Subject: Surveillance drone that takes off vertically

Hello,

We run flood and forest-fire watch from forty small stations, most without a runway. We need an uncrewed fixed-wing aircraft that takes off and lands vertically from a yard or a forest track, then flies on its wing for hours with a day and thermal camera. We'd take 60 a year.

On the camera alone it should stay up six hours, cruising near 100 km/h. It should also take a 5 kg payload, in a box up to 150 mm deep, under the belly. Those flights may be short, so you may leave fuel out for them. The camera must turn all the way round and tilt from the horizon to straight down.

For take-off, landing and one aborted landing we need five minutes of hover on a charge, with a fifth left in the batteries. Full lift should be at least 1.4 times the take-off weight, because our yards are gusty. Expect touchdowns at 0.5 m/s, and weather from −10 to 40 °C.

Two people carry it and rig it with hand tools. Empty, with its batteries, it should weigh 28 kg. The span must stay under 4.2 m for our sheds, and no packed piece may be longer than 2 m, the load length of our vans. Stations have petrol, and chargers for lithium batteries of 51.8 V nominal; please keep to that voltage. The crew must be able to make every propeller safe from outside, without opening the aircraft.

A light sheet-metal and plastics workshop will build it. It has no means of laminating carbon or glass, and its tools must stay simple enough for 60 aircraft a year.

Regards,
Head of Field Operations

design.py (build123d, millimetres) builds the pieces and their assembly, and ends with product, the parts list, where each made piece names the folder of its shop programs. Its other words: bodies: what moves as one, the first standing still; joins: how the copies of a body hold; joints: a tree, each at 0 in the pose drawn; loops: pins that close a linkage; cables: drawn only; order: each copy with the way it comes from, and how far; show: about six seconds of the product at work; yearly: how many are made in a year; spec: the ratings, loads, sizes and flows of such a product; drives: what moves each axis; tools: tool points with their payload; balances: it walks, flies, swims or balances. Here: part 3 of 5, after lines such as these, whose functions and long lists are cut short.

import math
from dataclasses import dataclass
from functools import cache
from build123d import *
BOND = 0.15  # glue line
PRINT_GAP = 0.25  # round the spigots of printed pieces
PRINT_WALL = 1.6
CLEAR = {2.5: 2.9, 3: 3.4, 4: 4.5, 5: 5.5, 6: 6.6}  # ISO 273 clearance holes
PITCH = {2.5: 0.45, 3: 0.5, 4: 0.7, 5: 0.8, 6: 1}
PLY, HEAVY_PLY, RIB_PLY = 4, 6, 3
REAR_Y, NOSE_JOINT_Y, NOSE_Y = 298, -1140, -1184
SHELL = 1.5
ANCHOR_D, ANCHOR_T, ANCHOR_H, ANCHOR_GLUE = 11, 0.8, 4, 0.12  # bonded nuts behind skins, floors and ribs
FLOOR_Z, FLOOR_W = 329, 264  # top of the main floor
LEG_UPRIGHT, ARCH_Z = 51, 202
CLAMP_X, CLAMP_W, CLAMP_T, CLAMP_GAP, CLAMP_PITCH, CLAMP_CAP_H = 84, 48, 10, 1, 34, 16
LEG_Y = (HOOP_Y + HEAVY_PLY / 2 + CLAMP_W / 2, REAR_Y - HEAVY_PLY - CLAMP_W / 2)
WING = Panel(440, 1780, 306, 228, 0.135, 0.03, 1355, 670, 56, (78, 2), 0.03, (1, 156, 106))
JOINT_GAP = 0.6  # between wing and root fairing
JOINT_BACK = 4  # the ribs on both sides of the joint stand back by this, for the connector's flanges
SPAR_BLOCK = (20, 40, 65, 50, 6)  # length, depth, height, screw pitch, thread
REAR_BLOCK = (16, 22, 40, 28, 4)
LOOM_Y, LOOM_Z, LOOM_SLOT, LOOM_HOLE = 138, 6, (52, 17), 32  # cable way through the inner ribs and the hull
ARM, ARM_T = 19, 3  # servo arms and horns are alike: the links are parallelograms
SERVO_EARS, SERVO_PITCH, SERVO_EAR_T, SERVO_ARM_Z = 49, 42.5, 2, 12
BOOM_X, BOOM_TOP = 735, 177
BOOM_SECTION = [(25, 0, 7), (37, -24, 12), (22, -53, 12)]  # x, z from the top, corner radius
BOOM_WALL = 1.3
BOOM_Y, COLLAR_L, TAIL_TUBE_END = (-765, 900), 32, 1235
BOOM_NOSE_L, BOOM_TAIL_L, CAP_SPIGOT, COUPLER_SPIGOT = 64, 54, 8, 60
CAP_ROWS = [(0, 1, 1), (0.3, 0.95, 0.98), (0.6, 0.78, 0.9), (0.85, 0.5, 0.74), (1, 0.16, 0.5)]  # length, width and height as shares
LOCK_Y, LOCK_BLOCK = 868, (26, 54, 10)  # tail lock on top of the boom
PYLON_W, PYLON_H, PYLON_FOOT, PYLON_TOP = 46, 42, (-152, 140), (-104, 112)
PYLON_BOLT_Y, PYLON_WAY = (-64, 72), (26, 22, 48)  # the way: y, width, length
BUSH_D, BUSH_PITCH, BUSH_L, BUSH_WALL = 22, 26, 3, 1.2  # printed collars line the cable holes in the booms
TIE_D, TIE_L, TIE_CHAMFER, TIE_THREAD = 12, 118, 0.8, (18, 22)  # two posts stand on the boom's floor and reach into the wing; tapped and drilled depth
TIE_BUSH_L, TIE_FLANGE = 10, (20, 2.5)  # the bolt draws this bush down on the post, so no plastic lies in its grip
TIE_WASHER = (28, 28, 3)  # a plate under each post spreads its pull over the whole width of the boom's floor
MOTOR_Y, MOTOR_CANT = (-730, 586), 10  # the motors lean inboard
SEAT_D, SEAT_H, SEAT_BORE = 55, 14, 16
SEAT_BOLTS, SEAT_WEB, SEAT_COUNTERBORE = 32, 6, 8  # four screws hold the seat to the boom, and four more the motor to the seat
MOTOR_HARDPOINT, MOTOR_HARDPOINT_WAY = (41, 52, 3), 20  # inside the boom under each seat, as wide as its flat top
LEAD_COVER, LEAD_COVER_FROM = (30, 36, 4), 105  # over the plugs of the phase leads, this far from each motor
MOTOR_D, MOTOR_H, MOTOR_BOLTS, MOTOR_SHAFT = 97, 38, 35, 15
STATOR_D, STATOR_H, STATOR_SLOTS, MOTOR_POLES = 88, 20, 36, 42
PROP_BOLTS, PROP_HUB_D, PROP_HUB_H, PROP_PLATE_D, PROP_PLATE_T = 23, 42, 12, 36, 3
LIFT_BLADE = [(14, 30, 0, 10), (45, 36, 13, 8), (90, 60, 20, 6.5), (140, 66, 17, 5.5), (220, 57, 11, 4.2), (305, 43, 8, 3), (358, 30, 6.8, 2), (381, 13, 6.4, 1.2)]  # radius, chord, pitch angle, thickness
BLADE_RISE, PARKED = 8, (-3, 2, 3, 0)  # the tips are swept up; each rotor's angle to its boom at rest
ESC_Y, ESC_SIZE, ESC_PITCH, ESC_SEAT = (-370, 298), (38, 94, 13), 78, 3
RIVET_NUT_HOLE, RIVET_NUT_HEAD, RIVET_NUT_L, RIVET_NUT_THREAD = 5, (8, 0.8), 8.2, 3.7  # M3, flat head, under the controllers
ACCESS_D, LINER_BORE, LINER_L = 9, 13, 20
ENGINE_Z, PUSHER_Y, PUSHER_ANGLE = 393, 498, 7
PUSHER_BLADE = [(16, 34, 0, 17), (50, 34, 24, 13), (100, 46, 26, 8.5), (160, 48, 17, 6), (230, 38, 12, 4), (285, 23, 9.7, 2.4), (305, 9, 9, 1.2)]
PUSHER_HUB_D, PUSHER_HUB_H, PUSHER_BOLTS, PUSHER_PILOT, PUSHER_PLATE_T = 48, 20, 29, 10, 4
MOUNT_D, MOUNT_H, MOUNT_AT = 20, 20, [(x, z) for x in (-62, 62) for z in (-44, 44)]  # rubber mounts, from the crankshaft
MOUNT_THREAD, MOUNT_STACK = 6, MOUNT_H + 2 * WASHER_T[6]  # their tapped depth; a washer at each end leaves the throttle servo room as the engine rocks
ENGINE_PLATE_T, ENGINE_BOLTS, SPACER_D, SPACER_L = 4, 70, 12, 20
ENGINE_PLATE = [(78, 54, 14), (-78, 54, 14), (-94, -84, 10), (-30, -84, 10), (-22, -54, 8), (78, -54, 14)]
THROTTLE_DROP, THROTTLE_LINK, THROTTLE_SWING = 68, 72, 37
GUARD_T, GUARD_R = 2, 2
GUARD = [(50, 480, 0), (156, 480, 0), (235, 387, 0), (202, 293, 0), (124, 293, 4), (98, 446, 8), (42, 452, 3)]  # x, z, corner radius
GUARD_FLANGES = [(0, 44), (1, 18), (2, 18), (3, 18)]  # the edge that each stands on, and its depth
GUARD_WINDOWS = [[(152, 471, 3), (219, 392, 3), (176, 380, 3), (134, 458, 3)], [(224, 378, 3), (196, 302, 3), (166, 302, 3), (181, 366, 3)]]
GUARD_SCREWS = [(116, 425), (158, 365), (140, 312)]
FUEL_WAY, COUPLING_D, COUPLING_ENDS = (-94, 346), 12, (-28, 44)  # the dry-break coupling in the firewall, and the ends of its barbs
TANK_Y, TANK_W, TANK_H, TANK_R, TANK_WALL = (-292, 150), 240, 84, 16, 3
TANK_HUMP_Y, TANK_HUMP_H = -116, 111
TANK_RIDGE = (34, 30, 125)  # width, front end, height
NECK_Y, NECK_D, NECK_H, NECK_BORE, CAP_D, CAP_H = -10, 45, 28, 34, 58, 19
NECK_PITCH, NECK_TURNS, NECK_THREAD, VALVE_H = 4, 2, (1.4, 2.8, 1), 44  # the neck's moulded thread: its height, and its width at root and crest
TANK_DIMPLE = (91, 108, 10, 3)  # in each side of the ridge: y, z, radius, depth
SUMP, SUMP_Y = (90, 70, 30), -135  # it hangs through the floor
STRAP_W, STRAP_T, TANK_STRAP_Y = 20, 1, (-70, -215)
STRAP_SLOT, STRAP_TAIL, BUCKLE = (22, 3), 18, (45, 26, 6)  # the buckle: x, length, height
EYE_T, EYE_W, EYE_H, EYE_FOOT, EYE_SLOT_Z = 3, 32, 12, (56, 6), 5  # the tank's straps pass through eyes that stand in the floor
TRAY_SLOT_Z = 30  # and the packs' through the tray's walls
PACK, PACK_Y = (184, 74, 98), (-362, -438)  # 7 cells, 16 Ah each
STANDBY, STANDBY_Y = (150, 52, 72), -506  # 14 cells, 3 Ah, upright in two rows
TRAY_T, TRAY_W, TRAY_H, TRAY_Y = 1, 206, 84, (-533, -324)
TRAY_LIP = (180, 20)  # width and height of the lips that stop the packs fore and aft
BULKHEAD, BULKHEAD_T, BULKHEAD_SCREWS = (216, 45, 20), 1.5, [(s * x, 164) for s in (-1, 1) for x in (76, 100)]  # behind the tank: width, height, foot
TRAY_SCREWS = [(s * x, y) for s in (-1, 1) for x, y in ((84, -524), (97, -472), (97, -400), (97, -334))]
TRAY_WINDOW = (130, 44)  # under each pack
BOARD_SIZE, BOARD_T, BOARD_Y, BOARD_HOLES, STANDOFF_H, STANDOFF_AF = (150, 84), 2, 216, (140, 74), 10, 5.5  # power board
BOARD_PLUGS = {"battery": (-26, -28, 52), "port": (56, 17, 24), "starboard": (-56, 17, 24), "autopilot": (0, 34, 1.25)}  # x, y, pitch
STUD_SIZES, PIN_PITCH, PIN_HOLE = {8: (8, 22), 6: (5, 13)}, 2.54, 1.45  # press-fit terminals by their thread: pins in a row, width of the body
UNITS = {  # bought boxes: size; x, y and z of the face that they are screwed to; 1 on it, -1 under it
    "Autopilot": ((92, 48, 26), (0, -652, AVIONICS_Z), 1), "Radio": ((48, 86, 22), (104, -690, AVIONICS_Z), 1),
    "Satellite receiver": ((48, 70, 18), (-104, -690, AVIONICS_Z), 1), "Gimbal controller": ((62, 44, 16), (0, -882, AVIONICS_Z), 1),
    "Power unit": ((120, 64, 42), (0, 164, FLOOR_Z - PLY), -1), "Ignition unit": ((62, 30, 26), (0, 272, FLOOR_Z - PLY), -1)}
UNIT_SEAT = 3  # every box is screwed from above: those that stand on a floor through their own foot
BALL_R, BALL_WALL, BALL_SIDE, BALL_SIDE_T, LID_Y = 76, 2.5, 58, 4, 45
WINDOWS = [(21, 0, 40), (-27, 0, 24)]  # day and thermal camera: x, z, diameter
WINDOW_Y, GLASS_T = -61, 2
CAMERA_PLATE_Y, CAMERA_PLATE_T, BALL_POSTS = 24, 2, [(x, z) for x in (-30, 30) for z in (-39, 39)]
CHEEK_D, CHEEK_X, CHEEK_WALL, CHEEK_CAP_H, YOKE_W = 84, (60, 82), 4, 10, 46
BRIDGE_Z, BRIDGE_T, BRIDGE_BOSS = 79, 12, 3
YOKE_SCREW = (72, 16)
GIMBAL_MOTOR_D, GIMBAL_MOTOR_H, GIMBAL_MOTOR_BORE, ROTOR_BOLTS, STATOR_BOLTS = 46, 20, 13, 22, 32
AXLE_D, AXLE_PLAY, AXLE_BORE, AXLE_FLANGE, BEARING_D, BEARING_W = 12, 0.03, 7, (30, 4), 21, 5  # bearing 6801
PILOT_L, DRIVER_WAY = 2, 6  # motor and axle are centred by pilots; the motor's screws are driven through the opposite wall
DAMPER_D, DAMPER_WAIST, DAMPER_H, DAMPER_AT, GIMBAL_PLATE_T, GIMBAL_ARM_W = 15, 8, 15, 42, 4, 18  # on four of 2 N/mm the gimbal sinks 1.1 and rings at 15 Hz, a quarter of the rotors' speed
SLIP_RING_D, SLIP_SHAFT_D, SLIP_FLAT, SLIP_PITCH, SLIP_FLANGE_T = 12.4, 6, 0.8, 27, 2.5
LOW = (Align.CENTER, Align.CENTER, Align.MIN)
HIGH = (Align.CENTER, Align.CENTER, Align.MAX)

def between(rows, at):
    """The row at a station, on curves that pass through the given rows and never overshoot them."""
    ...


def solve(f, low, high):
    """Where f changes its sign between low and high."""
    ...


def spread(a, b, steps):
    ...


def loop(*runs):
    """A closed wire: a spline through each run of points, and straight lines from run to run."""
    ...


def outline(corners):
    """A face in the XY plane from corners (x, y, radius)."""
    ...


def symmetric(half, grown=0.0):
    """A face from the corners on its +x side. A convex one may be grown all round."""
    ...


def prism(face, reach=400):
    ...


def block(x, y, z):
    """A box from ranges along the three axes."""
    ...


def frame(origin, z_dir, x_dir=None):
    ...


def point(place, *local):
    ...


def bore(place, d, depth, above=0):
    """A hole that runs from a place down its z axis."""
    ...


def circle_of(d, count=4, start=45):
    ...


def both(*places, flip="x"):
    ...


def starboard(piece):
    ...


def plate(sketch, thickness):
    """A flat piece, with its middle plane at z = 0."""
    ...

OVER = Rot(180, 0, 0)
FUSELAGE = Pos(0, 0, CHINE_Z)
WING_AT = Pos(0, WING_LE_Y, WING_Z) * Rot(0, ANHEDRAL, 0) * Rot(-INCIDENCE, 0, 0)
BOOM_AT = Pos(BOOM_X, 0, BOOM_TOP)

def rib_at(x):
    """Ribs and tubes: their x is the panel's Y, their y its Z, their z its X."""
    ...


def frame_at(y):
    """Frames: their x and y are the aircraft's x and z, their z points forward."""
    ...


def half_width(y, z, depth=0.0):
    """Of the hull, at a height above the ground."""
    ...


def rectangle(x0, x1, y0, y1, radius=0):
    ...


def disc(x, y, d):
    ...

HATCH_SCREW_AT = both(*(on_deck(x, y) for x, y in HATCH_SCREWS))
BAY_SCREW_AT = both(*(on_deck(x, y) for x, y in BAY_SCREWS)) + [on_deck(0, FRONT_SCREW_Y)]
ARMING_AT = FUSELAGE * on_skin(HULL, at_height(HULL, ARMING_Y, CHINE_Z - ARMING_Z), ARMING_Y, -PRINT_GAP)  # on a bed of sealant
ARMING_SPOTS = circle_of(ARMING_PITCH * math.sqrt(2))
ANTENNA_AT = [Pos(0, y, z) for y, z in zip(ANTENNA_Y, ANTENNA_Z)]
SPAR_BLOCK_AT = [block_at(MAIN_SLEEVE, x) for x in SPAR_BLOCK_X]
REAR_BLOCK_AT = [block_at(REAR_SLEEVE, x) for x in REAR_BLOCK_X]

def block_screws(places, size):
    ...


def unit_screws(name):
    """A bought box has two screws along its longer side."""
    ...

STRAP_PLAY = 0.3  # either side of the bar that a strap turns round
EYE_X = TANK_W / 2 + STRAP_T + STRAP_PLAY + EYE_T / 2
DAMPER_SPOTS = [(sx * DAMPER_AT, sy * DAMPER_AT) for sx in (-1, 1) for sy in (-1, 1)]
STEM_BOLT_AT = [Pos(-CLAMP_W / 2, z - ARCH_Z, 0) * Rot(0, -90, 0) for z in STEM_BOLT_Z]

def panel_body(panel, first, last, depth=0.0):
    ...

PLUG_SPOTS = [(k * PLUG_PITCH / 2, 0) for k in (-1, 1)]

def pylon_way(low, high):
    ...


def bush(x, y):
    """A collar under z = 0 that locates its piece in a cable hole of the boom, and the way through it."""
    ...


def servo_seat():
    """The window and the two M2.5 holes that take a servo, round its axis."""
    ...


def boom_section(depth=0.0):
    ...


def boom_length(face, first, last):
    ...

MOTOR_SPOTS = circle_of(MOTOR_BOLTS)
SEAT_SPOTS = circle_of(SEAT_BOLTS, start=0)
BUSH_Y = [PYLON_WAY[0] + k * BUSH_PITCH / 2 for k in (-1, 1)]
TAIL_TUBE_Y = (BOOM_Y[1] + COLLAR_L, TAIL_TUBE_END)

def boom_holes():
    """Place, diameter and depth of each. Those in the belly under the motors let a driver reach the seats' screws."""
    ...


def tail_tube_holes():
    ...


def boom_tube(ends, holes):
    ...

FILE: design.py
def make_port_boom():
    return boom_tube(BOOM_Y, boom_holes())


def make_starboard_boom():
    return starboard(make_port_boom())


def make_tail_tube():
    return boom_tube(TAIL_TUBE_Y, tail_tube_holes())


def boom_cap(length):
    """It points along -y from the tube's end, and tapers toward the boom's widest line."""
    waist = BOOM_SECTION[1][1]

    def ring(share, wide, high, depth=0.0):
        half = [(x * wide - depth, waist + (z - waist) * high + depth * ((z < waist) - (z > waist)), max(r * wide - depth, 0.5)) for x, z, r in BOOM_SECTION]
        return frame_at(-length * share) * symmetric(half).outer_wire()

    inner = BOOM_WALL + PRINT_GAP + PRINT_WALL
    with BuildPart() as cap:
        add(Solid.make_loft([ring(*row) for row in CAP_ROWS]))
        add(boom_length(boom_section(BOOM_WALL + BOND), 0, CAP_SPIGOT))
        add(Solid.make_loft([ring(-(CAP_SPIGOT + 1) / length, 1, 1, inner), ring(0.04, 1, 1, inner), *(ring(*row, inner - 0.8) for row in CAP_ROWS[1:4])], ruled=True), mode=Mode.SUBTRACT)
    return cap.part


def make_boom_nose():
    return boom_cap(BOOM_NOSE_L)


def make_boom_end():
    return boom_cap(BOOM_TAIL_L)


TAIL_PLUG_D, TAIL_PLUG_L, TAIL_PLUG_Z = 12, 24, -30


def make_tail_coupler():
    """Bonded in the tail tube, it slides into the boom; a bulkhead in its collar holds the tail servo's connector."""
    with BuildPart() as coupler:
        add(boom_length(boom_section(BOOM_WALL + PRINT_GAP), -COUPLER_SPIGOT, COLLAR_L + COUPLER_SPIGOT))
        chamfer(coupler.faces().sort_by(Axis.Y)[0].edges(), 1)
        add(boom_length(boom_section(-0.6), 0, COLLAR_L))
        room = boom_section(BOOM_WALL + PRINT_GAP + 2.5)
        add([boom_length(room, -COUPLER_SPIGOT, COLLAR_L / 2 - 3), boom_length(room, COLLAR_L / 2 + 3, COLLAR_L + COUPLER_SPIGOT)], mode=Mode.SUBTRACT)
        with Locations((0, LOCK_Y - BOOM_Y[1], -BOOM_WALL - PRINT_GAP)):
            Cylinder(7, 11, align=HIGH)
            Hole(5 / 2, 12)
        add(bore(frame((0, 0, TAIL_PLUG_Z), (0, -1, 0)), TAIL_PLUG_D + 0.3, COLLAR_L), mode=Mode.SUBTRACT)
    return coupler.part


def make_tail_connector():
    with BuildPart() as pair:
        Cylinder(TAIL_PLUG_D / 2, TAIL_PLUG_L, align=HIGH)
        Cylinder(TAIL_PLUG_D / 2 + 1.5, TAIL_PLUG_L, align=LOW)
        chamfer(pair.edges().sort_by(Axis.Z)[-1], 3)
    return pair.part


def make_tail_lock():
    width, length, height = LOCK_BLOCK
    with BuildPart() as lock:
        with BuildSketch():
            RectangleRounded(width, length, 6)
        extrude(amount=height, taper=10)
        Hole(CLEAR[4] / 2, 2 * height)
    return lock.part


def pylon_core(bottom, top, ends):
    """Pockets all round the posts and the cable way, open at the top."""
    (front, rear), (y, width, length) = PYLON_BOLT_Y, PYLON_WAY
    spans = [(ends[0] + 3, front - 9), (front + 9, y - length / 2 - 2), (y + length / 2 + 2, rear - 9), (rear + 9, ends[1] - 3)]
    pockets = [rectangle(2 - PYLON_W / 2, PYLON_W / 2 - 2, a, b, 4) for a, b in spans]
    pockets += [rectangle(*sorted((s * (width / 2 + 2), s * (PYLON_W / 2 - 2))), y - length / 2, y + length / 2, 3) for s in (-1, 1)]
    pockets += [rectangle(*sorted((s * 9, s * (PYLON_W / 2 - 2))), post - 7, post + 7, 3) for post in PYLON_BOLT_Y for s in (-1, 1)]
    return [Solid.extrude(Pos(0, 0, bottom) * pocket, (0, 0, top - bottom)) for pocket in pockets]


def make_pylon():
    (toe, heel), (front, rear) = PYLON_FOOT, PYLON_TOP
    with BuildPart() as pylon:
        with BuildSketch(Plane.YZ):
            with BuildLine():
                Polyline((toe, 1), (toe, 0), (heel, 0), (heel, 1))
                RadiusArc((heel, 1), (rear, PYLON_H), 90)
                Line((rear, PYLON_H), (front, PYLON_H))
                RadiusArc((front, PYLON_H), (toe, 1), 90)
            make_face()
        extrude(amount=PYLON_W / 2, both=True)
        add([*pylon_core(2, PYLON_H, PYLON_TOP), pylon_way(2, PYLON_H), *(bore(Pos(0, y, PYLON_H), TIE_D + 2 * PRINT_GAP, PYLON_H) for y in PYLON_BOLT_Y)], mode=Mode.SUBTRACT)
        with BuildSketch(Plane.YZ):  # the ramps are hollow
            for end, top, inward in ((toe, front, 1), (heel, rear, -1)):
                Polygon(*[((end + top) / 2 - 4 * inward, 2), (top + 8 * inward, 2), (top + 8 * inward, PYLON_H - 12), (top, PYLON_H - 12)][::inward], align=None)
        extrude(amount=PYLON_W / 2 - 3, both=True, mode=Mode.SUBTRACT)
        for y in BUSH_Y:
            collar, way_in = bush(0, y)
            add(collar)
            add(way_in, mode=Mode.SUBTRACT)
    return pylon.part


SADDLE_AT = BOOM_AT * Pos(0, 0, PYLON_H)


def make_port_saddle():
    """Between the pylon's flat top and the wing's underside."""
    with BuildPart() as saddle:
        extrude(rectangle(-PYLON_W / 2 - 1, PYLON_W / 2 + 1, *PYLON_TOP, 3), amount=34)
        add(SADDLE_AT.inverse() * WING_AT * block((BOOM_X - 50, BOOM_X + 50), (-20, 300), (0, 60)), mode=Mode.SUBTRACT)
        add(SADDLE_AT.inverse() * WING_AT * panel_body(WING, BOOM_X - 40, BOOM_X + 40, -0.05), mode=Mode.SUBTRACT)
        add([*pylon_core(2, 40, PYLON_TOP), pylon_way(0, 40), *(bore(Pos(0, y, 40), TIE_D + 2 * PRINT_GAP, 40) for y in PYLON_BOLT_Y)], mode=Mode.SUBTRACT)
    return saddle.part


def make_starboard_saddle():
    return starboard(make_port_saddle())


def make_boom_post():
    """It is screwed to the boom's floor from outside, and dowels boom, pylon, saddle and wing together."""
    with BuildPart() as post:
        Cylinder(TIE_D / 2, TIE_L, align=LOW)
        chamfer(post.edges().filter_by(GeomType.CIRCLE), TIE_CHAMFER)
        with Locations(Pos(0, 0, TIE_L), OVER):
            for d, depth in zip((6, 6 - PITCH[6]), TIE_THREAD):
                Hole(d / 2, depth)  # M6
    return post.part


def make_post_washer():
    width, length, thickness = TIE_WASHER
    with BuildSketch() as shape:
        RectangleRounded(width, length, 3)
        Circle(CLEAR[6] / 2, mode=Mode.SUBTRACT)
    return plate(shape.sketch, thickness)


def make_boom_bush():
    """Its flange lies in the hardpoint at z = 0."""
    with BuildPart() as bush_part:
        Cylinder(TIE_D / 2, TIE_BUSH_L, align=HIGH)
        chamfer(bush_part.edges().sort_by(Axis.Z)[0], 0.4)
        Cylinder(TIE_FLANGE[0] / 2, TIE_FLANGE[1], align=LOW)
        Hole(CLEAR[6] / 2)
    return bush_part.part


def make_lead_cover():
    width, length, height = LEAD_COVER
    with BuildPart() as cover:
        with BuildSketch():
            RectangleRounded(width, length, 6)
        extrude(amount=height, taper=30)
        collar, way_in = bush(0, 0)
        add(collar)
        add(way_in & block((-20, 20), (-20, 20), (-10, height - PRINT_WALL)), mode=Mode.SUBTRACT)
    return cover.part


# ================================================================ lift units
SEAT_FOOT = Pos(0, 0, -SEAT_H) * Rot(0, MOTOR_CANT, 0)  # its slanted face, which lies on the boom


def make_motor_seat():
    """The motor is screwed to its square face, at z = 0, before it goes on the boom."""
    with BuildPart() as seat:
        Cylinder(SEAT_D / 2, 2 * SEAT_H, align=HIGH)
        split(bisect_by=Plane(SEAT_FOOT))
        Hole(SEAT_BORE / 2)
        with Locations(*MOTOR_SPOTS):
            Hole(CLEAR[4] / 2)
        add([bore(Pos(x, y, -SEAT_WEB), SEAT_COUNTERBORE, SEAT_H) for x, y in MOTOR_SPOTS], mode=Mode.SUBTRACT)
        add([bore(SEAT_FOOT * Pos(x, y, 0), 4, 1, 2 * SEAT_H) for x, y in SEAT_SPOTS], mode=Mode.SUBTRACT)  # M4
    return seat.part


def make_motor_hardpoint():
    """Slid in from the boom's end and bonded under its top, it hands the rotor's thrust and hub moment from the seat's screws to the flanks."""
    width, length, thickness = MOTOR_HARDPOINT
    with BuildSketch() as shape:
        RectangleRounded(width, length, 3)
        Circle(MOTOR_HARDPOINT_WAY / 2, mode=Mode.SUBTRACT)
        with Locations(*SEAT_SPOTS):
            Circle(CLEAR[4] / 2, mode=Mode.SUBTRACT)
    return plate(shape.sketch, thickness)


def make_lead_liner():
    """Silicone tube that keeps the phase leads off the edges of seat and boom."""
    with BuildPart() as liner:
        Cylinder(SEAT_BORE / 2 + 0.15, LINER_L, align=HIGH)
        Hole(LINER_BORE / 2)
    return liner.part

def make_lift_motor_base():
    with BuildPart() as base:
        with BuildSketch(Plane.XZ):
            Polygon((0, 0), (SEAT_D / 2, 0), (SEAT_D / 2, 4), (22, 4), (22, 16), (30, 16), (30, 20), (14, 20), (14, MOTOR_H - 8), (12, MOTOR_H - 8), (12, 2), (10, 2), (10, 1.2), (0, 1.2), align=None)
        revolve()
        with Locations(*[Pos(x, y, 0) * OVER for x, y in MOTOR_SPOTS]):
            Hole(4 / 2, 11)  # M4
    return base.part


def make_lift_motor_stator():
    with BuildPart() as stator:
        with Locations((0, 0, 8)):
            Cylinder(33, STATOR_H, align=LOW)
            with PolarLocations(STATOR_D / 2 - 6, STATOR_SLOTS):
                Box(11.5, 4.6, STATOR_H, align=LOW)  # wound teeth
        Hole(30)
    return stator.part


def make_lift_motor_bearing():
    with BuildPart() as bearing:
        Cylinder(12, 5, align=LOW)
        Hole(MOTOR_SHAFT / 2 + 0.03)
    return bearing.part


def make_lift_motor_bell():
    """Spoked cap, magnet ring and shaft."""
    with BuildPart() as bell:
        with BuildSketch(Plane.XZ):
            Polygon((0, 3), (MOTOR_SHAFT / 2, 3), (MOTOR_SHAFT / 2, MOTOR_H - 7), (MOTOR_D / 2 - 2, MOTOR_H - 7), (MOTOR_D / 2 - 2, 4), (MOTOR_D / 2, 4), (MOTOR_D / 2, MOTOR_H - 5),
                    (MOTOR_D / 2 - 3, MOTOR_H - 3), (20, MOTOR_H - 3), (18, MOTOR_H), (5, MOTOR_H), (5, MOTOR_H + 8), (0, MOTOR_H + 8), align=None)
        revolve()
        with BuildSketch(Plane.XY.offset(MOTOR_H - 8)):
            with PolarLocations(0, 6):
                add(outline([(22, -7, 2), (39, -17, 3), (43, 0, 20), (39, 17, 3), (22, 7, 2)]))
        extrude(amount=10, mode=Mode.SUBTRACT)
        with Locations((0, 0, 8)):
            with PolarLocations(MOTOR_D / 2 - 2.8, MOTOR_POLES):
                Box(2.4, 5.4, STATOR_H, align=LOW)  # magnets
        with Locations(*[(x, y, MOTOR_H) for x, y in circle_of(PROP_BOLTS)]):
            Hole(4 / 2, 7)  # M4
    return bell.part


def propeller(blade, hub_d, hub_h, bolts, thread, rise=0):
    """Two blades along x, for turning anticlockwise seen from +z, the way that it pulls; the hub stands on z = 0."""
    def section(radius, chord, angle, thickness):
        runs = [[(radius, chord * (0.4 - p.real), side * p.imag) for p in
                 (complex(u * u, thickness * (1.3 * -u * (1 - u * u) + 0.15 * u * u) + side * 0.12 * chord * u * u * (1 - u * u) * bool(angle)) for u in spread(-1, 0, 8))] for side in (1, -1)]
        return Pos(0, 0, hub_h / 2 + rise * (radius / blade[-1][0]) ** 3) * Rot(angle, 0, 0) * loop(runs[0], runs[1][::-1])

    one = Solid.make_loft([section(r, *between(blade, r)) for r in spread(blade[0][0], blade[-1][0], 18)])
    with BuildPart() as screw:
        Cylinder(hub_d / 2, hub_h, align=LOW)
        add([one, Rot(0, 0, 180) * one])
        Hole(PUSHER_PILOT / 2 + 0.05)
        with Locations(*circle_of(bolts)):
            Hole(thread / 2 + 0.1)
    return screw.part


def make_ccw_propeller():
    return propeller(LIFT_BLADE, PROP_HUB_D, PROP_HUB_H, PROP_BOLTS, 4, BLADE_RISE)


def make_cw_propeller():
    return starboard(make_ccw_propeller())


def clamp_plate(d, bolts, thread, thickness):
    with BuildSketch() as shape:
        Circle(d / 2)
        Circle(PUSHER_PILOT / 2, mode=Mode.SUBTRACT)
        with Locations(*circle_of(bolts)):
            Circle(CLEAR[thread] / 2, mode=Mode.SUBTRACT)
    return plate(shape.sketch, thickness)


def make_propeller_plate():
    return clamp_plate(PROP_PLATE_D, PROP_BOLTS, 4, PROP_PLATE_T)


def make_speed_controller():
    width, length, height = ESC_SIZE
    with BuildPart() as case:
        with BuildSketch():
            RectangleRounded(width, length, 4)
        extrude(amount=height)
        chamfer(case.faces().sort_by(Axis.Z)[-1].edges(), 1)
        with Locations((0, 0, height)):
            with GridLocations(4, 0, 8, 1):
                Box(1.6, ESC_PITCH - 14, 3, align=HIGH, mode=Mode.SUBTRACT)  # cooling fins
            with GridLocations(0, ESC_PITCH, 1, 2):
                CounterBoreHole(CLEAR[3] / 2, 3.5, height - ESC_SEAT)
        Cylinder(BUSH_D / 2 - 0.3, BUSH_L, align=HIGH)  # potted outlet of its leads
    return case.part


def make_controller_nut():
    """A blind rivet nut before its neck is folded; its head lies on z = 0."""
    with BuildPart() as nut:
        Cylinder(RIVET_NUT_HEAD[0] / 2, RIVET_NUT_HEAD[1], align=LOW)
        Cylinder(RIVET_NUT_HOLE / 2 - 0.05, RIVET_NUT_L, align=HIGH)
        chamfer(nut.faces().sort_by(Axis.Z)[0].edges(), 0.4)
        with Locations((0, 0, RIVET_NUT_HEAD[1])):
            CounterBoreHole(3 / 2, 1.85, RIVET_NUT_HEAD[1] + RIVET_NUT_L - RIVET_NUT_THREAD)
    return nut.part


# ================================================================ pusher; its frame has z aft along the crankshaft, and y up
PLATE_AT = frame((0, REAR_Y + MOUNT_STACK + ENGINE_PLATE_T, ENGINE_Z), (0, 1, 0), (-1, 0, 0))  # the engine plate's rear face
ENGINE_AT = PLATE_AT * Pos(0, 0, SPACER_L)
HUB_Z = PUSHER_Y - ENGINE_AT.position.Y
ENGINE_SPOTS = circle_of(ENGINE_BOLTS * math.sqrt(2))
CRANKCASE_L, CYLINDER_Z = 88, (38, 52)  # the two cylinders stand offset
THROTTLE_SERVO = Pos(-THROTTLE_LINK, -THROTTLE_DROP, 0)


def make_engine():
    """60 cc two-stroke flat twin with carburettor, silencers and the starter-generator's stator."""
    with BuildPart() as engine:
        with BuildSketch():
            RectangleRounded(ENGINE_BOLTS + 14, ENGINE_BOLTS + 14, 7)
        extrude(amount=10)
        Cylinder(31, CRANKCASE_L - 14, align=LOW)
        Cylinder(19, CRANKCASE_L + 4, align=LOW)
        with Locations((0, 0, CRANKCASE_L + 4)):
            Cylinder(37, 20, align=LOW)  # generator's stator
        for s, z in zip((-1, 1), CYLINDER_Z):
            with Locations(Pos(0, 0, z) * Rot(0, 90 * s, 0)):
                Cylinder(22, 104, align=LOW)
                Cylinder(8, 128, align=LOW)  # spark plug's cap
                with Locations(*[(0, 0, 48 + 7 * k) for k in range(9)]):
                    Box(58, 62, 2.2, align=LOW)  # fins
            with Locations((s * 64, 55, z + 4)):
                Cylinder(19, 74)  # silencer
                with Locations((0, 6, 0)):
                    Cylinder(8, 58, align=LOW)
            with Locations(Pos(s * 64, 0, z) * Rot(-90, 0, 0)):
                Cylinder(11, 42, align=LOW)
            with Locations((s * 64, 61, z + 62)):
                Hole(7, 18)
        with Locations((0, -THROTTLE_DROP + 4, 22)):
            Box(34, 36, 36)  # carburettor
        with Locations(Pos(0, 0, 24) * Rot(90, 0, 0)):
            Cylinder(13, THROTTLE_DROP, align=LOW)
        with Locations((0, -THROTTLE_DROP + 4, 40)):
            Cylinder(16, 16, align=LOW)  # air filter
        with Locations(Pos(0, -THROTTLE_DROP, 4) * OVER):
            Hole(3.05, 14)
        with Locations((0, 0, CRANKCASE_L + 24)):
            Hole(8.55, 70)
        with Locations(*[Pos(x, y, 0) * OVER for x, y in ENGINE_SPOTS]):
            Hole(5 / 2, 10)  # M5
    return engine.part


def make_crankshaft():
    """With the generator's magnet bell and the propeller's hub."""
    bell = CRANKCASE_L + 25
    with BuildPart() as crank:
        with BuildSketch(Plane.XZ):
            Polygon((0, bell - 70), (8.5, bell - 70), (8.5, bell), (38, bell), (38, bell - 23), (44, bell - 23), (44, bell + 4), (14, bell + 8), (14, HUB_Z - 16), (22, HUB_Z - 14),
                    (22, HUB_Z), (PUSHER_PILOT / 2, HUB_Z), (PUSHER_PILOT / 2, HUB_Z + 16), (0, HUB_Z + 16), align=None)
        revolve()
        with Locations(*[(x, y, HUB_Z) for x, y in circle_of(PUSHER_BOLTS)]):
            Hole(5 / 2, 13)  # M5
    return crank.part


def make_throttle_lever():
    with BuildPart() as lever:
        with BuildSketch(Plane.XY.offset(-ARM_T / 2)):
            with Locations((0, -ARM / 2)):
                SlotCenterToCenter(ARM, 8, rotation=90)
            with Locations((0, -ARM)):
                Circle(3 / 2, mode=Mode.SUBTRACT)  # M3
        extrude(amount=ARM_T)
        Cylinder(3, SPACER_L - SERVO_ARM_Z + 17, align=LOW)
    return lever.part


def make_pusher_propeller():
    with BuildPart() as pusher:
        add(propeller(PUSHER_BLADE, PUSHER_HUB_D, PUSHER_HUB_H, PUSHER_BOLTS, 5).mirror(Plane.XY.offset(PUSHER_HUB_H / 2)))
    return pusher.part


def make_pusher_plate():
    return clamp_plate(PUSHER_HUB_D - 4, PUSHER_BOLTS, 5, PUSHER_PLATE_T)


def make_engine_plate():
    with BuildSketch() as shape:
        add(outline(ENGINE_PLATE))
        RectangleRounded(52, 60, 14, mode=Mode.SUBTRACT)
        add([THROTTLE_SERVO * cut for cut in servo_seat()], mode=Mode.SUBTRACT)
        for d, spots in ((5, ENGINE_SPOTS), (6, MOUNT_AT)):
            with Locations(*spots):
                Circle(CLEAR[d] / 2, mode=Mode.SUBTRACT)
    return plate(shape.sketch, ENGINE_PLATE_T)


def make_engine_spacer():
    with BuildPart() as spacer:
        Cylinder(SPACER_D / 2, SPACER_L, align=LOW)
        chamfer(spacer.edges().filter_by(GeomType.CIRCLE), 0.5)
        Hole(CLEAR[5] / 2)
    return spacer.part


def rubber_mount(d, height, thread, depth):
    with BuildPart() as mount:
        Cylinder(d / 2, height, align=LOW)
        with Locations(Pos(0, 0, height), OVER):
            Hole(thread / 2, depth)
    return mount.part


def make_engine_mount():
    return rubber_mount(MOUNT_D, MOUNT_H, 6, MOUNT_THREAD)


def guard_flanges():
    """Each flange's frame: x along its edge, y outward; with its length and depth. The corners are left open."""
    for k, depth in GUARD_FLANGES:
        a, b = (Vector(*GUARD[i][:2]) for i in (k, k + 1))
        along = (b - a).normalized()
        yield frame(a + along * 3, (0, 0, 1), along), (b - a).length - 6, depth


def folded_edge(thickness, radius, depth):
    """The section of a flange that is bent up square from a sheet's edge at the origin."""
    outer = radius + thickness
    with BuildSketch() as shape:
        with Locations((0, outer)):
            Circle(outer)
            Circle(radius, mode=Mode.SUBTRACT)
        Rectangle(outer, outer, align=Align.MIN, mode=Mode.INTERSECT)
        with Locations((radius, outer)):
            Rectangle(thickness, depth - outer, align=Align.MIN)
    return shape.sketch


def guard_face():
    with BuildSketch() as shape:
        add(outline(GUARD))
        add([outline(window) for window in GUARD_WINDOWS], mode=Mode.SUBTRACT)
        with Locations(*GUARD_SCREWS):
            Circle(CLEAR[4] / 2, mode=Mode.SUBTRACT)
    return shape.sketch


def make_starboard_engine_guard():
    """An open frame round one cylinder; z points aft."""
    face = guard_face()
    with BuildPart() as guard:
        extrude(face, amount=GUARD_T)
        for at, length, depth in guard_flanges():
            with BuildSketch(Plane(at * rib_at(0))):
                add(folded_edge(GUARD_T, GUARD_R, depth))
            extrude(amount=length)
    return guard.part


def make_port_engine_guard():
    return starboard(make_starboard_engine_guard())


# ================================================================ in the bay
def neck_thread(turns, play=0.0):
    """A coarse ridge round the filler neck, whose mouth is at z = 0."""
    height, root, crest = NECK_THREAD
    low, radius = -NECK_PITCH * (turns + 1), NECK_D / 2
    side = [(radius - 0.5, root / 2 + 0.5 * (root - crest) / 2 / height + play), (radius + height + play, crest / 2 + play / 2)]
    section = Face(loop(*([(r, 0, low + z)] for r, z in side + [(r, -z) for r, z in reversed(side)])))
    return Solid.sweep(section, Edge.make_helix(NECK_PITCH, turns * NECK_PITCH, radius, (0, 0, low)), is_frenet=True)


def tank_body(depth=0.0):
    """The tank's outside, or the room depth inside it; it stands on z = 0."""
    (front, rear), (ridge_w, ridge_y, ridge_h), (dimple_y, dimple_z, dimple_r, dimple_depth) = TANK_Y, TANK_RIDGE, TANK_DIMPLE
    side = outline([(front + depth, depth, 0), (rear - depth, depth, 0), (rear - depth, TANK_H - depth, 0), (TANK_HUMP_Y + 26 - depth * 0.4, TANK_H - depth, 0),
                    (TANK_HUMP_Y - depth * 0.4, TANK_HUMP_H - depth, 0), (front + depth, TANK_HUMP_H - depth, 0)])
    with BuildPart() as body:
        extrude(rib_at(0) * side, amount=TANK_W / 2 - depth, both=True)
        valley = body.edges().filter_by(Axis.X).sort_by_distance((0, TANK_HUMP_Y + 26, TANK_H))[0]
        fillet(valley, TANK_R + depth)
        fillet([e for e in body.edges() if abs(e.center().X) > 1 or not TANK_HUMP_Y + 10 < e.center().Y < 0], TANK_R - depth)
        ridge = block((depth - ridge_w / 2, ridge_w / 2 - depth), (ridge_y + depth, rear - TANK_R - 6 - depth), (TANK_H / 2, ridge_h - depth))
        add(ridge.fillet(10 - depth, ridge.edges()))
        with Locations((0, NECK_Y, TANK_H / 2)):
            Cylinder(NECK_D / 2 - depth, TANK_H / 2 + NECK_H - depth, align=LOW)
        top = body.faces().filter_by(Plane.XY).filter_by_position(Axis.Z, TANK_H - depth - 0.1, TANK_H - depth + 0.1)[0]
        fillet([e for wire in top.inner_wires() for e in wire.edges()], 2 + depth)
        with Locations(*[(s * (ridge_w / 2 + dimple_r - dimple_depth), dimple_y, dimple_z) for s in (-1, 1)]):
            Sphere(dimple_r + depth, mode=Mode.SUBTRACT)
        sump = Pos(0, SUMP_Y, 0) * block(*((depth - v / 2, v / 2 - depth) for v in SUMP[:2]), (depth - SUMP[2], TANK_H / 2))
        add(sump.fillet(12 - depth, sump.edges()))
        bottom = body.faces().filter_by(Plane.XY).filter_by_position(Axis.Z, depth - 0.1, depth + 0.1)[0]
        fillet(bottom.inner_wires()[0].edges(), 3 + depth)
        if not depth:
            add(Pos(0, NECK_Y, TANK_H + NECK_H) * Rot(0, 0, 90) * neck_thread(NECK_TURNS))
    return body.part


def make_fuel_tank():
    outside, room = tank_body(), tank_body(TANK_WALL)
    with BuildPart() as tank:
        add(outside)
        add(room, mode=Mode.SUBTRACT)
        with Locations((0, NECK_Y, TANK_H + NECK_H)):
            Hole(NECK_BORE / 2, 2 * TANK_WALL)
    return tank.part


FUEL_PORTS = (-13, 13)  # pickup and vent


def make_fuel_cap():
    """It lies on the neck at z = 0. The threaded ring presses a sealing plug into the neck, with the pickup, the vent and the roll-over valve between them."""
    with BuildPart() as cap:
        with Locations((0, 0, 4)):
            Cylinder(CAP_D / 2, CAP_H, align=HIGH)
            with PolarLocations(CAP_D / 2 + 1, 12):
                Cylinder(3, CAP_H, align=HIGH, mode=Mode.SUBTRACT)  # finger grooves
        Cylinder(NECK_D / 2 + PRINT_GAP, CAP_H, align=HIGH, mode=Mode.SUBTRACT)
        add(Pos(0, 0, NECK_PITCH / 8) * Rot(0, 0, 135) * neck_thread(NECK_TURNS + 2, 0.1), mode=Mode.SUBTRACT)
        Cylinder(NECK_BORE / 2 + 0.03, TANK_WALL, align=HIGH)
        with Locations(*[(x, 0, 4) for x in FUEL_PORTS]):
            Cylinder(6, 10, align=LOW)
            Cylinder(3.5, 20, align=LOW)
            Hole(1.5, 30)
        Cylinder(5, VALVE_H - 6, align=LOW)
        with Locations((0, 0, VALVE_H - 7)):
            Sphere(7)
    return cap.part


def strap(width, height, radius, bar, bar_z):
    """Over a load, and at each end round a bar and back on itself; bar is from and to in x, and bar_z its lower edge. The floor's top is at z = 0."""
    half = STRAP_T / 2
    inner, outer, low, top, turn = bar[0] - STRAP_PLAY - half, bar[1] + STRAP_PLAY + half, bar_z - half, height + half, radius + half

    def shoulder(angle):
        return width / 2 - radius + turn * math.tan(angle / 2)

    fall = solve(lambda angle: math.atan2(top - low, inner - shoulder(angle)) - angle, 0.2, 1.8)
    side = [(outer, low + STRAP_TAIL), (outer, low), (inner, low), (shoulder(fall), top)]
    radii = [half + STRAP_PLAY, half + STRAP_PLAY, turn]
    with BuildLine() as path:
        FilletPolyline(*side, *((-x, z) for x, z in reversed(side)), radius=radii + radii[::-1])
    with BuildPart() as webbing:
        extrude(frame_at(0) * Face(path.wire().offset_2d(half)), amount=STRAP_W / 2, both=True)
        with Locations((BUCKLE[0], 0, top)):
            Box(BUCKLE[1], STRAP_W + 4, BUCKLE[2], align=LOW)
    return webbing.part


def tank_strap(height):
    return strap(TANK_W, height, TANK_R, (EYE_X - EYE_T / 2, EYE_X + EYE_T / 2), EYE_SLOT_Z + STRAP_SLOT[1] / 2)


def battery_strap(size):
    return strap(size[0], TRAY_T + size[2], 4, (TRAY_W / 2 - TRAY_T, TRAY_W / 2), TRAY_SLOT_Z + STRAP_SLOT[1] / 2)


def make_rear_tank_strap():
    return tank_strap(TANK_H)


def make_front_tank_strap():
    return tank_strap(TANK_HUMP_H)


def make_pack_strap():
    return battery_strap(PACK)


def make_standby_strap():
    return battery_strap(STANDBY)


def battery(size):
    with BuildPart() as pack:
        Box(*size, align=LOW)
        fillet(pack.edges().filter_by(Axis.X) + pack.edges().filter_by(Axis.Y), 4)
    return pack.part


def make_lift_pack():
    return battery(PACK)


def make_standby_pack():
    return battery(STANDBY)


def make_battery_tray():
    with BuildPart() as tray:
        with BuildSketch(Plane.XZ.offset(-TRAY_Y[0])):
            add(symmetric([(TRAY_W / 2, 0, 2 * TRAY_T), (TRAY_W / 2, TRAY_H, 0), (TRAY_W / 2 - TRAY_T, TRAY_H, 0), (TRAY_W / 2 - TRAY_T, TRAY_T, TRAY_T)]))
        extrude(amount=TRAY_Y[0] - TRAY_Y[1])
        for y, turn in zip(TRAY_Y, (180, 0)):
            with BuildSketch(Plane(Pos(0, y, 0) * Rot(0, 0, turn) * rib_at(0))):
                add(folded_edge(TRAY_T, TRAY_T, TRAY_LIP[1]))
            extrude(amount=TRAY_LIP[0] / 2, both=True)
        with Locations(*TRAY_SCREWS):
            Hole(CLEAR[3] / 2, 5)
        with BuildSketch():
            with Locations(*[(0, y) for y in PACK_Y]):
                RectangleRounded(*TRAY_WINDOW, 12)
        extrude(amount=TRAY_T, mode=Mode.SUBTRACT)
        with BuildSketch(Plane.YZ):
            with Locations(*[(y, TRAY_SLOT_Z) for y in (*PACK_Y, STANDBY_Y)]):
                RectangleRounded(*STRAP_SLOT, 1)
        extrude(amount=TRAY_W, both=True, mode=Mode.SUBTRACT)
    return tray.part


def board_studs():
    """Thread and place of each terminal: plus and minus of the battery, of the port wing and of the starboard wing."""
    x, y, pitch = BOARD_PLUGS["battery"]
    wings = [(6, u, v + k * step / 2) for u, v, step in (BOARD_PLUGS["port"], BOARD_PLUGS["starboard"]) for k in (-1, 1)]
    return [(8, x + k * pitch / 2, y) for k in (1, -1)] + wings


def make_power_board():
    with BuildPart() as board:
        with BuildSketch():
            RectangleRounded(*BOARD_SIZE, 4)
            with GridLocations(*BOARD_HOLES, 2, 2):
                Circle(1.6, mode=Mode.SUBTRACT)
            for size, x, y in board_studs():
                rows = STUD_SIZES[size][0]
                with Locations((x, y)), GridLocations(PIN_PITCH, PIN_PITCH, rows, rows):
                    Circle(PIN_HOLE / 2, mode=Mode.SUBTRACT)
        extrude(amount=BOARD_T)
    return board.part


def make_board_standoff():
    with BuildPart() as standoff:
        Cylinder(0.59 * STANDOFF_AF, STANDOFF_H, align=LOW)
        chamfer(standoff.edges().filter_by(GeomType.CIRCLE), 0.08 * STANDOFF_AF)
        with BuildSketch():
            RegularPolygon(STANDOFF_AF / 2, 6, major_radius=False, rotation=30)
        extrude(amount=STANDOFF_H, mode=Mode.INTERSECT)
        Hole(3 / 2)  # M3
    return standoff.part


def unit_box(name, fins=0):
    """A bought box on z = 0, with a row of sockets and two holes: counterbored if it stands, M3 if it hangs."""
    (length, width, height), _, sense = UNITS[name]
    at = unit_at(name).inverse()
    with BuildPart() as case:
        with BuildSketch():
            RectangleRounded(length, width, 4)
        extrude(amount=height)
        chamfer(case.faces().sort_by(Axis.Z)[-1].edges(), 1.5)
        with Locations((0, 0, height)):
            with GridLocations(length / (fins + 1) if fins else 14, 0, fins or int(length // 20), 1):
                Box(*((3, width, 8) if fins else (10, 4.5, 4)), align=HIGH, mode=Mode.SUBTRACT)
        for foot in (at * screw for screw in unit_screws(name)):
            add([bore(foot, CLEAR[3], 0, height), bore(foot * Pos(0, 0, UNIT_SEAT), 7, 0, height)] if sense > 0 else bore(foot * OVER, 3, 7), mode=Mode.SUBTRACT)
    return case.part


def unit_at(name):
    return Pos(*UNITS[name][1]) * (Rot(0, 0, 0) if UNITS[name][2] > 0 else OVER)


def make_autopilot():
    return unit_box("Autopilot")


def make_radio():
    return unit_box("Radio", fins=7)


def make_satellite_receiver():
    return unit_box("Satellite receiver")


def make_gimbal_controller():
    return unit_box("Gimbal controller")


def make_power_unit():
    return unit_box("Power unit", fins=15)


def make_ignition_unit():
    return unit_box("Ignition unit")


# ================================================================ gimbal, round the ball's centre
SIDE_AT = {s: Pos(s * BALL_SIDE, 0, 0) * Rot(0, 90 * s, 0) for s in (1, -1)}  # the ball's flat sides, z outward
AFT = Rot(-90, 0, 0)
CAMERAS = [((42, 44, 62), 17), ((30, 30, 46), 10)]  # body; lens radius
CAMERA_SCREWS = [(x, z + k * 10) for x, z, _ in WINDOWS for k in (-1, 1)]
POST_D, LID_SEAT_Y = 9, LID_Y + 1
AXLE_SPOTS = circle_of(ROTOR_BOLTS, start=0)


def ball_skin(depth=0.0):
    side = BALL_SIDE - BALL_SIDE_T * bool(depth)
    return Rot(0, 90, 0) * Solid.make_sphere(BALL_R - depth) & block((-side, side), (-BALL_R, BALL_R), (-BALL_R, BALL_R))


def make_camera_ball():
    with BuildPart() as ball:
        add(ball_skin())
        add(ball_skin(BALL_WALL), mode=Mode.SUBTRACT)
        inner = [bore(Pos(x, CAMERA_PLATE_Y, z) * AFT, POST_D, 100) for x, z in BALL_POSTS] + [bore(Pos(x, WINDOW_Y + 5, z) * AFT, d + 5, 30) for x, z, d in WINDOWS]
        add([boss & ball_skin(BALL_WALL / 2) for boss in inner])
        split(bisect_by=Plane(frame_at(LID_Y)))
        for x, z, d in WINDOWS:
            add([bore(Pos(x, WINDOW_Y + GLASS_T, z) * AFT, d + 0.4, 30), bore(Pos(x, WINDOW_Y + 6, z) * AFT, d - 4, 30)], mode=Mode.SUBTRACT)
        add([bore(Pos(x, CAMERA_PLATE_Y, z) * AFT, 4, 9) for x, z in BALL_POSTS], mode=Mode.SUBTRACT)
        motor, axle = SIDE_AT[1], SIDE_AT[-1]
        add([bore(motor, GIMBAL_MOTOR_BORE - 2 * BOND, 0, PILOT_L), bore(axle, AXLE_FLANGE[0] + 2, BALL_SIDE_T + 2)])
        add([bore(motor, 9, 6, PILOT_L), *(bore(motor * Pos(x, y, 0), CLEAR[3], 6, 1) for x, y in circle_of(ROTOR_BOLTS))], mode=Mode.SUBTRACT)
        add([bore(axle * Pos(x, y, 0), d, 8, 1) for d, spots in ((AXLE_D + 2 * BOND, [(0, 0)]), (DRIVER_WAY, circle_of(ROTOR_BOLTS)), (4, AXLE_SPOTS)) for x, y in spots], mode=Mode.SUBTRACT)
    return ball.part


def make_ball_lid():
    foot = CAMERA_PLATE_Y + CAMERA_PLATE_T
    with BuildPart() as lid:
        add(ball_skin())
        add(ball_skin(BALL_WALL), mode=Mode.SUBTRACT)
        split(bisect_by=Plane(frame_at(LID_Y)), keep=Keep.BOTTOM)
        add([bore(Pos(x, foot, z) * AFT, POST_D + 1, 0, 60) & ball_skin(BALL_WALL / 2) for x, z in BALL_POSTS])
        for x, z in BALL_POSTS:
            add([bore(Pos(x, LID_SEAT_Y, z) * AFT, CLEAR[3], 30), bore(Pos(x, LID_SEAT_Y, z) * AFT, 6.5, 0, 30)], mode=Mode.SUBTRACT)
    return lid.part


def make_camera_plate():
    with BuildSketch() as shape:
        add(symmetric([(36, 45, 6), (46, 20, 6), (46, -20, 6), (36, -45, 6)]))
        with Locations((0, 31), (0, -31)):
            SlotOverall(36, 12, mode=Mode.SUBTRACT)
        with Locations(*BALL_POSTS, *CAMERA_SCREWS):
            Circle(CLEAR[3] / 2, mode=Mode.SUBTRACT)
    return plate(shape.sketch, CAMERA_PLATE_T)


def camera(k):
    """Its back is at z = 0, and it looks along +z."""
    size, lens = CAMERAS[k]
    with BuildPart() as module:
        Box(*size, align=LOW)
        fillet(module.edges().filter_by(Axis.Z), 3)
        Cylinder(lens, CAMERA_PLATE_Y - WINDOW_Y - 7, align=LOW)
        with Locations(Pos(0, 10, 0) * OVER, Pos(0, -10, 0) * OVER):
            Hole(3 / 2, 6)  # M3
    return module.part


def make_day_camera():
    return camera(0)


def make_thermal_camera():
    return camera(1)


def window(k):
    with BuildPart() as glass:
        Cylinder(WINDOWS[k][2] / 2, GLASS_T, align=LOW)
    return glass.part


def make_day_window():
    return window(0)


def make_thermal_window():
    return window(1)


CHEEK_WALL_AT = Pos(CHEEK_X[1], 0, 0) * Rot(0, 90, 0)
CHEEK_WAY_Z, CAP_SCREW_R = 29, 35


def yoke_arm(motor):
    """A round cheek, open toward the ball, on a hollow column; drawn on the +x side."""
    inner, outer = CHEEK_X
    with BuildPart() as arm:
        with BuildSketch(Plane.YZ.offset(inner)):
            Circle(CHEEK_D / 2)
            Rectangle(YOKE_W, BRIDGE_Z, align=(Align.CENTER, Align.MIN))
        extrude(amount=outer - inner)
        add(bore(Pos(outer - CHEEK_WALL, 0, 0) * Rot(0, 90, 0), CHEEK_D - 5, 30), mode=Mode.SUBTRACT)
        add(block((inner + 2.5, outer - CHEEK_WALL), (-10, 10), (0, BRIDGE_Z)), mode=Mode.SUBTRACT)  # cable way
        add([bore(CHEEK_WALL_AT * Pos(0, s * CAP_SCREW_R, 0), 10, 10) for s in (-1, 1)])
        add([bore(CHEEK_WALL_AT * Pos(0, s * CAP_SCREW_R, 0), 4, 9) for s in (-1, 1)], mode=Mode.SUBTRACT)
        add([bore(Pos(YOKE_SCREW[0], s * YOKE_SCREW[1], BRIDGE_Z), 4, 12) for s in (-1, 1)], mode=Mode.SUBTRACT)
        if motor:
            add([bore(CHEEK_WALL_AT * Pos(x, y, 0), CLEAR[3], 6) for x, y in circle_of(STATOR_BOLTS)], mode=Mode.SUBTRACT)
        else:
            add(bore(CHEEK_WALL_AT, BEARING_D + 8, BEARING_W + 2))
            add([bore(CHEEK_WALL_AT * Pos(0, 0, -2), BEARING_D + 0.1, 6), bore(CHEEK_WALL_AT, BEARING_D - 3, 6), bore(CHEEK_WALL_AT * Pos(-CHEEK_WAY_Z, 0, 0), 12, 6)], mode=Mode.SUBTRACT)
    return arm.part


def make_motor_yoke_arm():
    return yoke_arm(True)


def make_bearing_yoke_arm():
    return yoke_arm(False)


def make_cheek_cap():
    with BuildPart() as cap:
        Cylinder(CHEEK_D / 2, CHEEK_CAP_H, align=LOW)
        fillet(cap.edges().sort_by(Axis.Z)[-1], CHEEK_CAP_H - 2)
        Cylinder(CHEEK_D / 2 - 6, CHEEK_CAP_H - 2.4, align=LOW, mode=Mode.SUBTRACT)
        with Locations((0, -CAP_SCREW_R, 0), (0, CAP_SCREW_R, 0)):
            Cylinder(5, CHEEK_CAP_H - 2, align=LOW)
        with Locations((0, -CAP_SCREW_R, CHEEK_CAP_H), (0, CAP_SCREW_R, CHEEK_CAP_H)):
            CounterBoreHole(CLEAR[3] / 2, 3.25, CHEEK_CAP_H - 4)
    return cap.part


BRIDGE_TOP = BRIDGE_Z + BRIDGE_T + BRIDGE_BOSS
BRIDGE_SEAT = 6  # under the screws' heads


def slip_shaft_section(play=0.0):
    """The flat on the slip ring's shaft, by which the bridge turns it."""
    radius = SLIP_SHAFT_D / 2 + play
    return (disc(0, 0, 2 * radius) & rectangle(-radius, radius, -radius, radius - SLIP_FLAT)).face()


def make_yoke_bridge():
    """It stands on z = 0. A groove under it leads the cables from the slip ring to both arms."""
    with BuildPart() as bridge:
        with BuildSketch():
            RectangleRounded(2 * CHEEK_X[1], YOKE_W, 3)
        extrude(amount=BRIDGE_T)
        Cylinder(GIMBAL_MOTOR_D / 2 - 2, BRIDGE_T + BRIDGE_BOSS, align=LOW)
        Box(2 * (CHEEK_X[1] - CHEEK_WALL), 8, BRIDGE_T - 3, align=LOW, mode=Mode.SUBTRACT)
        add(prism(slip_shaft_section(0.1), BRIDGE_T + BRIDGE_BOSS), mode=Mode.SUBTRACT)
        with Locations(*[Pos(x, y, 0) * OVER for x, y in circle_of(ROTOR_BOLTS)]):
            CounterBoreHole(CLEAR[3] / 2, 3.1, BRIDGE_T + BRIDGE_BOSS - BRIDGE_SEAT)
        with Locations(*[(sx * YOKE_SCREW[0], sy * YOKE_SCREW[1], BRIDGE_T) for sx in (-1, 1) for sy in (-1, 1)]):
            CounterBoreHole(CLEAR[3] / 2, 3.25, BRIDGE_T - BRIDGE_SEAT)
    return bridge.part


def make_gimbal_motor_rotor():
    """The magnet bell with its hollow shaft; its face is at z = 0."""
    with BuildPart() as rotor:
        with BuildSketch(Plane.XZ):
            bore_r, r = GIMBAL_MOTOR_BORE / 2, GIMBAL_MOTOR_D / 2
            Polygon((bore_r, 0), (r, 0), (r, 13), (r - 3, 13), (r - 3, 5), (bore_r + 1.5, 5), (bore_r + 1.5, 16), (bore_r, 16), align=None)
        revolve()
        with Locations(*[Pos(x, y, 0) * OVER for x, y in circle_of(ROTOR_BOLTS)]):
            Hole(3 / 2, 5)  # M3
    return rotor.part


def make_gimbal_motor_stator():
    """With its two bearings and the magnetic encoder."""
    with BuildPart() as stator:
        with BuildSketch(Plane.XZ):
            shaft, r = GIMBAL_MOTOR_BORE / 2 + 1.53, GIMBAL_MOTOR_D / 2
            Polygon((shaft, 5.1), (r - 3.4, 5.1), (r - 3.4, 13.6), (r, 13.6), (r, GIMBAL_MOTOR_H), (shaft, GIMBAL_MOTOR_H), align=None)
        revolve()
        with Locations(*[(x, y, GIMBAL_MOTOR_H) for x, y in circle_of(STATOR_BOLTS)]):
            Hole(3 / 2, 6)  # M3
    return stator.part


AXLE_SHOULDER = CHEEK_X[1] - 2 - BEARING_W - BALL_SIDE


def make_tilt_axle():
    flange_d, flange_t = AXLE_FLANGE
    with BuildPart() as axle:
        Cylinder(flange_d / 2, flange_t, align=LOW)
        Cylinder(AXLE_D / 2 + 1, AXLE_SHOULDER, align=LOW)
        Cylinder((AXLE_D - AXLE_PLAY) / 2, AXLE_SHOULDER + BEARING_W + 0.5, align=LOW)
        chamfer(axle.edges().sort_by(Axis.Z)[-1], 0.4)
        Cylinder(AXLE_D / 2, PILOT_L, align=HIGH)
        Hole(AXLE_BORE / 2)
        with Locations(*AXLE_SPOTS):
            Hole(CLEAR[3] / 2, flange_t)
    return axle.part


def bearing_ring(inside, outside):
    with BuildPart() as ring:
        Cylinder(outside / 2, BEARING_W, align=LOW)
        Hole(inside / 2)
    return ring.part


def make_bearing_inner_ring():
    return bearing_ring(AXLE_D, 14.9)


def make_bearing_outer_ring():
    return bearing_ring(15, BEARING_D)


SLIP_SPOTS = circle_of(SLIP_PITCH, 2, 0)


def make_gimbal_plate():
    with BuildSketch() as shape:
        Circle(GIMBAL_MOTOR_D / 2 + 6)
        for turn in (45, -45):
            SlotCenterToCenter(2 * math.sqrt(2) * DAMPER_AT, GIMBAL_ARM_W, rotation=turn)
        with Locations(*SLIP_SPOTS):
            Circle(3 / 2, mode=Mode.SUBTRACT)  # M3
        Circle(SLIP_RING_D / 2 + 0.1, mode=Mode.SUBTRACT)
        for d, spots in ((3, circle_of(STATOR_BOLTS)), (4, DAMPER_SPOTS)):
            with Locations(*spots):
                Circle(CLEAR[d] / 2, mode=Mode.SUBTRACT)
    return plate(shape.sketch, GIMBAL_PLATE_T)


def make_gimbal_damper():
    """A waist of silicone gel between two tapped plates."""
    with BuildPart() as damper:
        with BuildSketch(Plane.XZ):
            with BuildLine():
                Polyline((DAMPER_D / 2, 2), (DAMPER_D / 2, 0), (0, 0), (0, DAMPER_H), (DAMPER_D / 2, DAMPER_H), (DAMPER_D / 2, DAMPER_H - 2))
                ThreePointArc((DAMPER_D / 2, DAMPER_H - 2), (DAMPER_WAIST / 2, DAMPER_H / 2), (DAMPER_D / 2, 2))
            make_face()
        revolve()
        with Locations(Pos(0, 0, DAMPER_H), OVER):
            Hole(4 / 2, 5)  # M4
    return damper.part


def make_slip_ring_body():
    with BuildPart() as body:
        Cylinder(SLIP_RING_D / 2, 16, align=HIGH)
        with BuildSketch():
            Circle(10)
            SlotCenterToCenter(SLIP_PITCH, 7)
            with Locations(*SLIP_SPOTS):
                Circle(CLEAR[3] / 2, mode=Mode.SUBTRACT)
        extrude(amount=SLIP_FLANGE_T)
        with Locations(Pos(0, 0, -16) * OVER):
            Hole(SLIP_SHAFT_D / 2 + 0.03, 12)
    return body.part


def make_slip_ring_shaft():
    """The shoulder of its flat stands on the bridge."""
    reach = GIMBAL_PLATE_T + GIMBAL_MOTOR_H
    with BuildPart() as shaft:
        with Locations((0, 0, -4.1)):
            Cylinder(SLIP_SHAFT_D / 2, reach - 4.1, align=HIGH)
        extrude(Pos(0, 0, -reach) * slip_shaft_section(), amount=BRIDGE_SEAT - 0.4, dir=(0, 0, -1))
    return shaft.part


# ================================================================ standard fasteners
@cache
def screw(standard, size):
    """ISO 4762 cap screws and ISO 7380 button screws, from their head's seat down."""
    d, length = (float(v) for v in size.lstrip("M").split("x"))
    head_d, head_h, key = {"ISO4762": {2.5: (4.5, 2.5, 2), 3: (5.5, 3, 2.5), 4: (7, 4, 3), 5: (8.5, 5, 4), 6: (10, 6, 5)},
                           "ISO7380": {3: (5.7, 1.65, 2), 4: (7.6, 2.2, 2.5), 5: (9.5, 2.75, 3), 6: (10.5, 3.3, 4)}}[standard][d]
    with BuildPart() as fastener:
        if standard == "ISO4762":
            Cylinder(head_d / 2, head_h, align=LOW)
        else:
            with BuildSketch(Plane.XZ):
                with BuildLine():
                    Polyline((key * 0.7, head_h), (0, head_h), (0, 0), (head_d / 2, 0), (head_d / 2, 0.3))
                    RadiusArc((head_d / 2, 0.3), (key * 0.7, head_h), -head_d * 0.6)
                make_face()
            revolve()
        Cylinder(d / 2, length, align=HIGH)
        with BuildSketch(Plane.XY.offset(head_h)):
            RegularPolygon(key / 2, 6, major_radius=False)
        extrude(amount=-0.55 * head_h, mode=Mode.SUBTRACT)
    return fastener.part


def pin(standard, size):
    """ISO 2338 dowels stand on z = 0, ISO 4026 set screws hang from it."""
    d, length = (float(v) for v in size.lstrip("M").split("x"))
    with BuildPart() as fastener:
        Cylinder(d / 2, length, align=LOW if standard == "ISO2338" else HIGH)
        chamfer(fastener.edges().sort_by(Axis.Z)[0], 0.12 * d)
        if standard == "ISO4026":
            with BuildSketch():
                RegularPolygon(d / 4, 6, major_radius=False)
            extrude(amount=-0.65 * d, mode=Mode.SUBTRACT)
    return fastener.part


NUTS = {"ISO4032 M3": (3, 5.5, 2.4), "ISO10511 M3": (3, 5.5, 2.4), "ISO10511 M4": (4, 7, 3.2), "ISO10511 M5": (5, 8, 4.7), "ISO7040 M6": (6, 10, 5.2), "ISO4035 M6x0.75": (6, 10, 3),
        "ISO4035 M12x1": (12, 18, 6)}
LOCK_NUT_H = {"ISO10511 M3": 4, "ISO10511 M4": 5, "ISO10511 M5": 6.2, "ISO7040 M6": 7}
RINGS = {"ISO7089 M4": (4.3, 9, 0.8), "ISO7089 M6": (6.4, 12, 1.6), "ISO7093 M5": (5.3, 15, 1), "INSERT M3x4": (3, 4, -4), "INSERT M4x6": (4, 5, -6)}

@cache
def make_fastener(name):
    """A screw, pin, nut, washer or heat-set insert by its standard name."""
    if name.startswith(("ISO2338", "ISO4026")):
        return pin(*name.split())
    if name not in NUTS and name not in RINGS:
        return screw(*name.split())
    inside, outside, height = NUTS.get(name) or RINGS[name]
    with BuildPart() as fastener:
        with BuildSketch():
            if name in NUTS:
                RegularPolygon(outside / 2, 6, major_radius=False)
            else:
                Circle(outside / 2)
        extrude(amount=height)
        if name in LOCK_NUT_H:
            Cylinder(0.45 * outside, LOCK_NUT_H[name], align=LOW)
        Hole(inside / 2)
    return fastener.part


def make_leg_washer():
    return make_fastener("ISO7093 M5")


# ================================================================ where every copy stands; of paired pieces, the port ones come first
SIDES = ("Port", "Starboard")


def up(z, places):
    """The places, each moved along its own z axis."""
    return [at * Pos(0, 0, z) for at in places]


def facing_back(z, places):
    """The same, turned over: for the nut or the screw on the far side."""
    return [at * Pos(0, 0, z) * OVER for at in places]


def pattern(places, spots, z=0.0):
    return [at * Pos(x, y, z) for at in places for x, y in spots]


def behind_flank(place):
    """Where a screw that starts here comes out inside the hull's port flank."""
    def outside(z):
        p = point(place, 0, 0, z)
        return p.X - half_width(p.Y, p.Z, SHELL + ANCHOR_GLUE)
    return place * Pos(0, 0, solve(outside, -2 * SHELL, 0)) * OVER


HATCH_SCREW = [FUSELAGE * at for at in HATCH_SCREW_AT + BAY_SCREW_AT]
ANTENNAS = [FUSELAGE * at for at in ANTENNA_AT]
SPAR_BOLTS = up(SPAR_BLOCK[1] / 2, both(*block_screws(SPAR_BLOCK_AT, SPAR_BLOCK)))
REAR_BOLTS = facing_back(-REAR_BLOCK[1] / 2, both(*block_screws(REAR_BLOCK_AT, REAR_BLOCK)))
ARCHES = [Pos(0, y, ARCH_Z) for y in LEG_Y]
CLAMPS = [arch * frame((s * CLAMP_X, 0, 0), (aft, 0, 0), (0, aft, 0)) for arch, aft in zip(ARCHES, (1, -1)) for s in (1, -1)]  # the front pair, then the rear
STEM_BOLTS = up(HEAVY_PLY, [clamp * at for clamp in CLAMPS for at in STEM_BOLT_AT])
BULKHEAD_BOLTS = pattern([Pos(0, 0, FLOOR_Z + BULKHEAD_T)], BULKHEAD_SCREWS)
ARMING_BOLTS = pattern([ARMING_AT], ARMING_SPOTS)
COUPLING_AT = frame((FUEL_WAY[0], REAR_Y, FUEL_WAY[1]), (0, 1, 0), (-1, 0, 0))
WING_SOCKETS = both(WING_AT * rib_at(WING.root - JOINT_GAP) * Pos(LOOM_Y, LOOM_Z))
WING_PLUGS = both(WING_AT * rib_at(WING.root) * Pos(LOOM_Y, LOOM_Z) * OVER)
SOCKET_FEET, PLUG_FEET = (pattern(halves, PLUG_SPOTS, -JOINT_BACK) for halves in (WING_SOCKETS, WING_PLUGS))
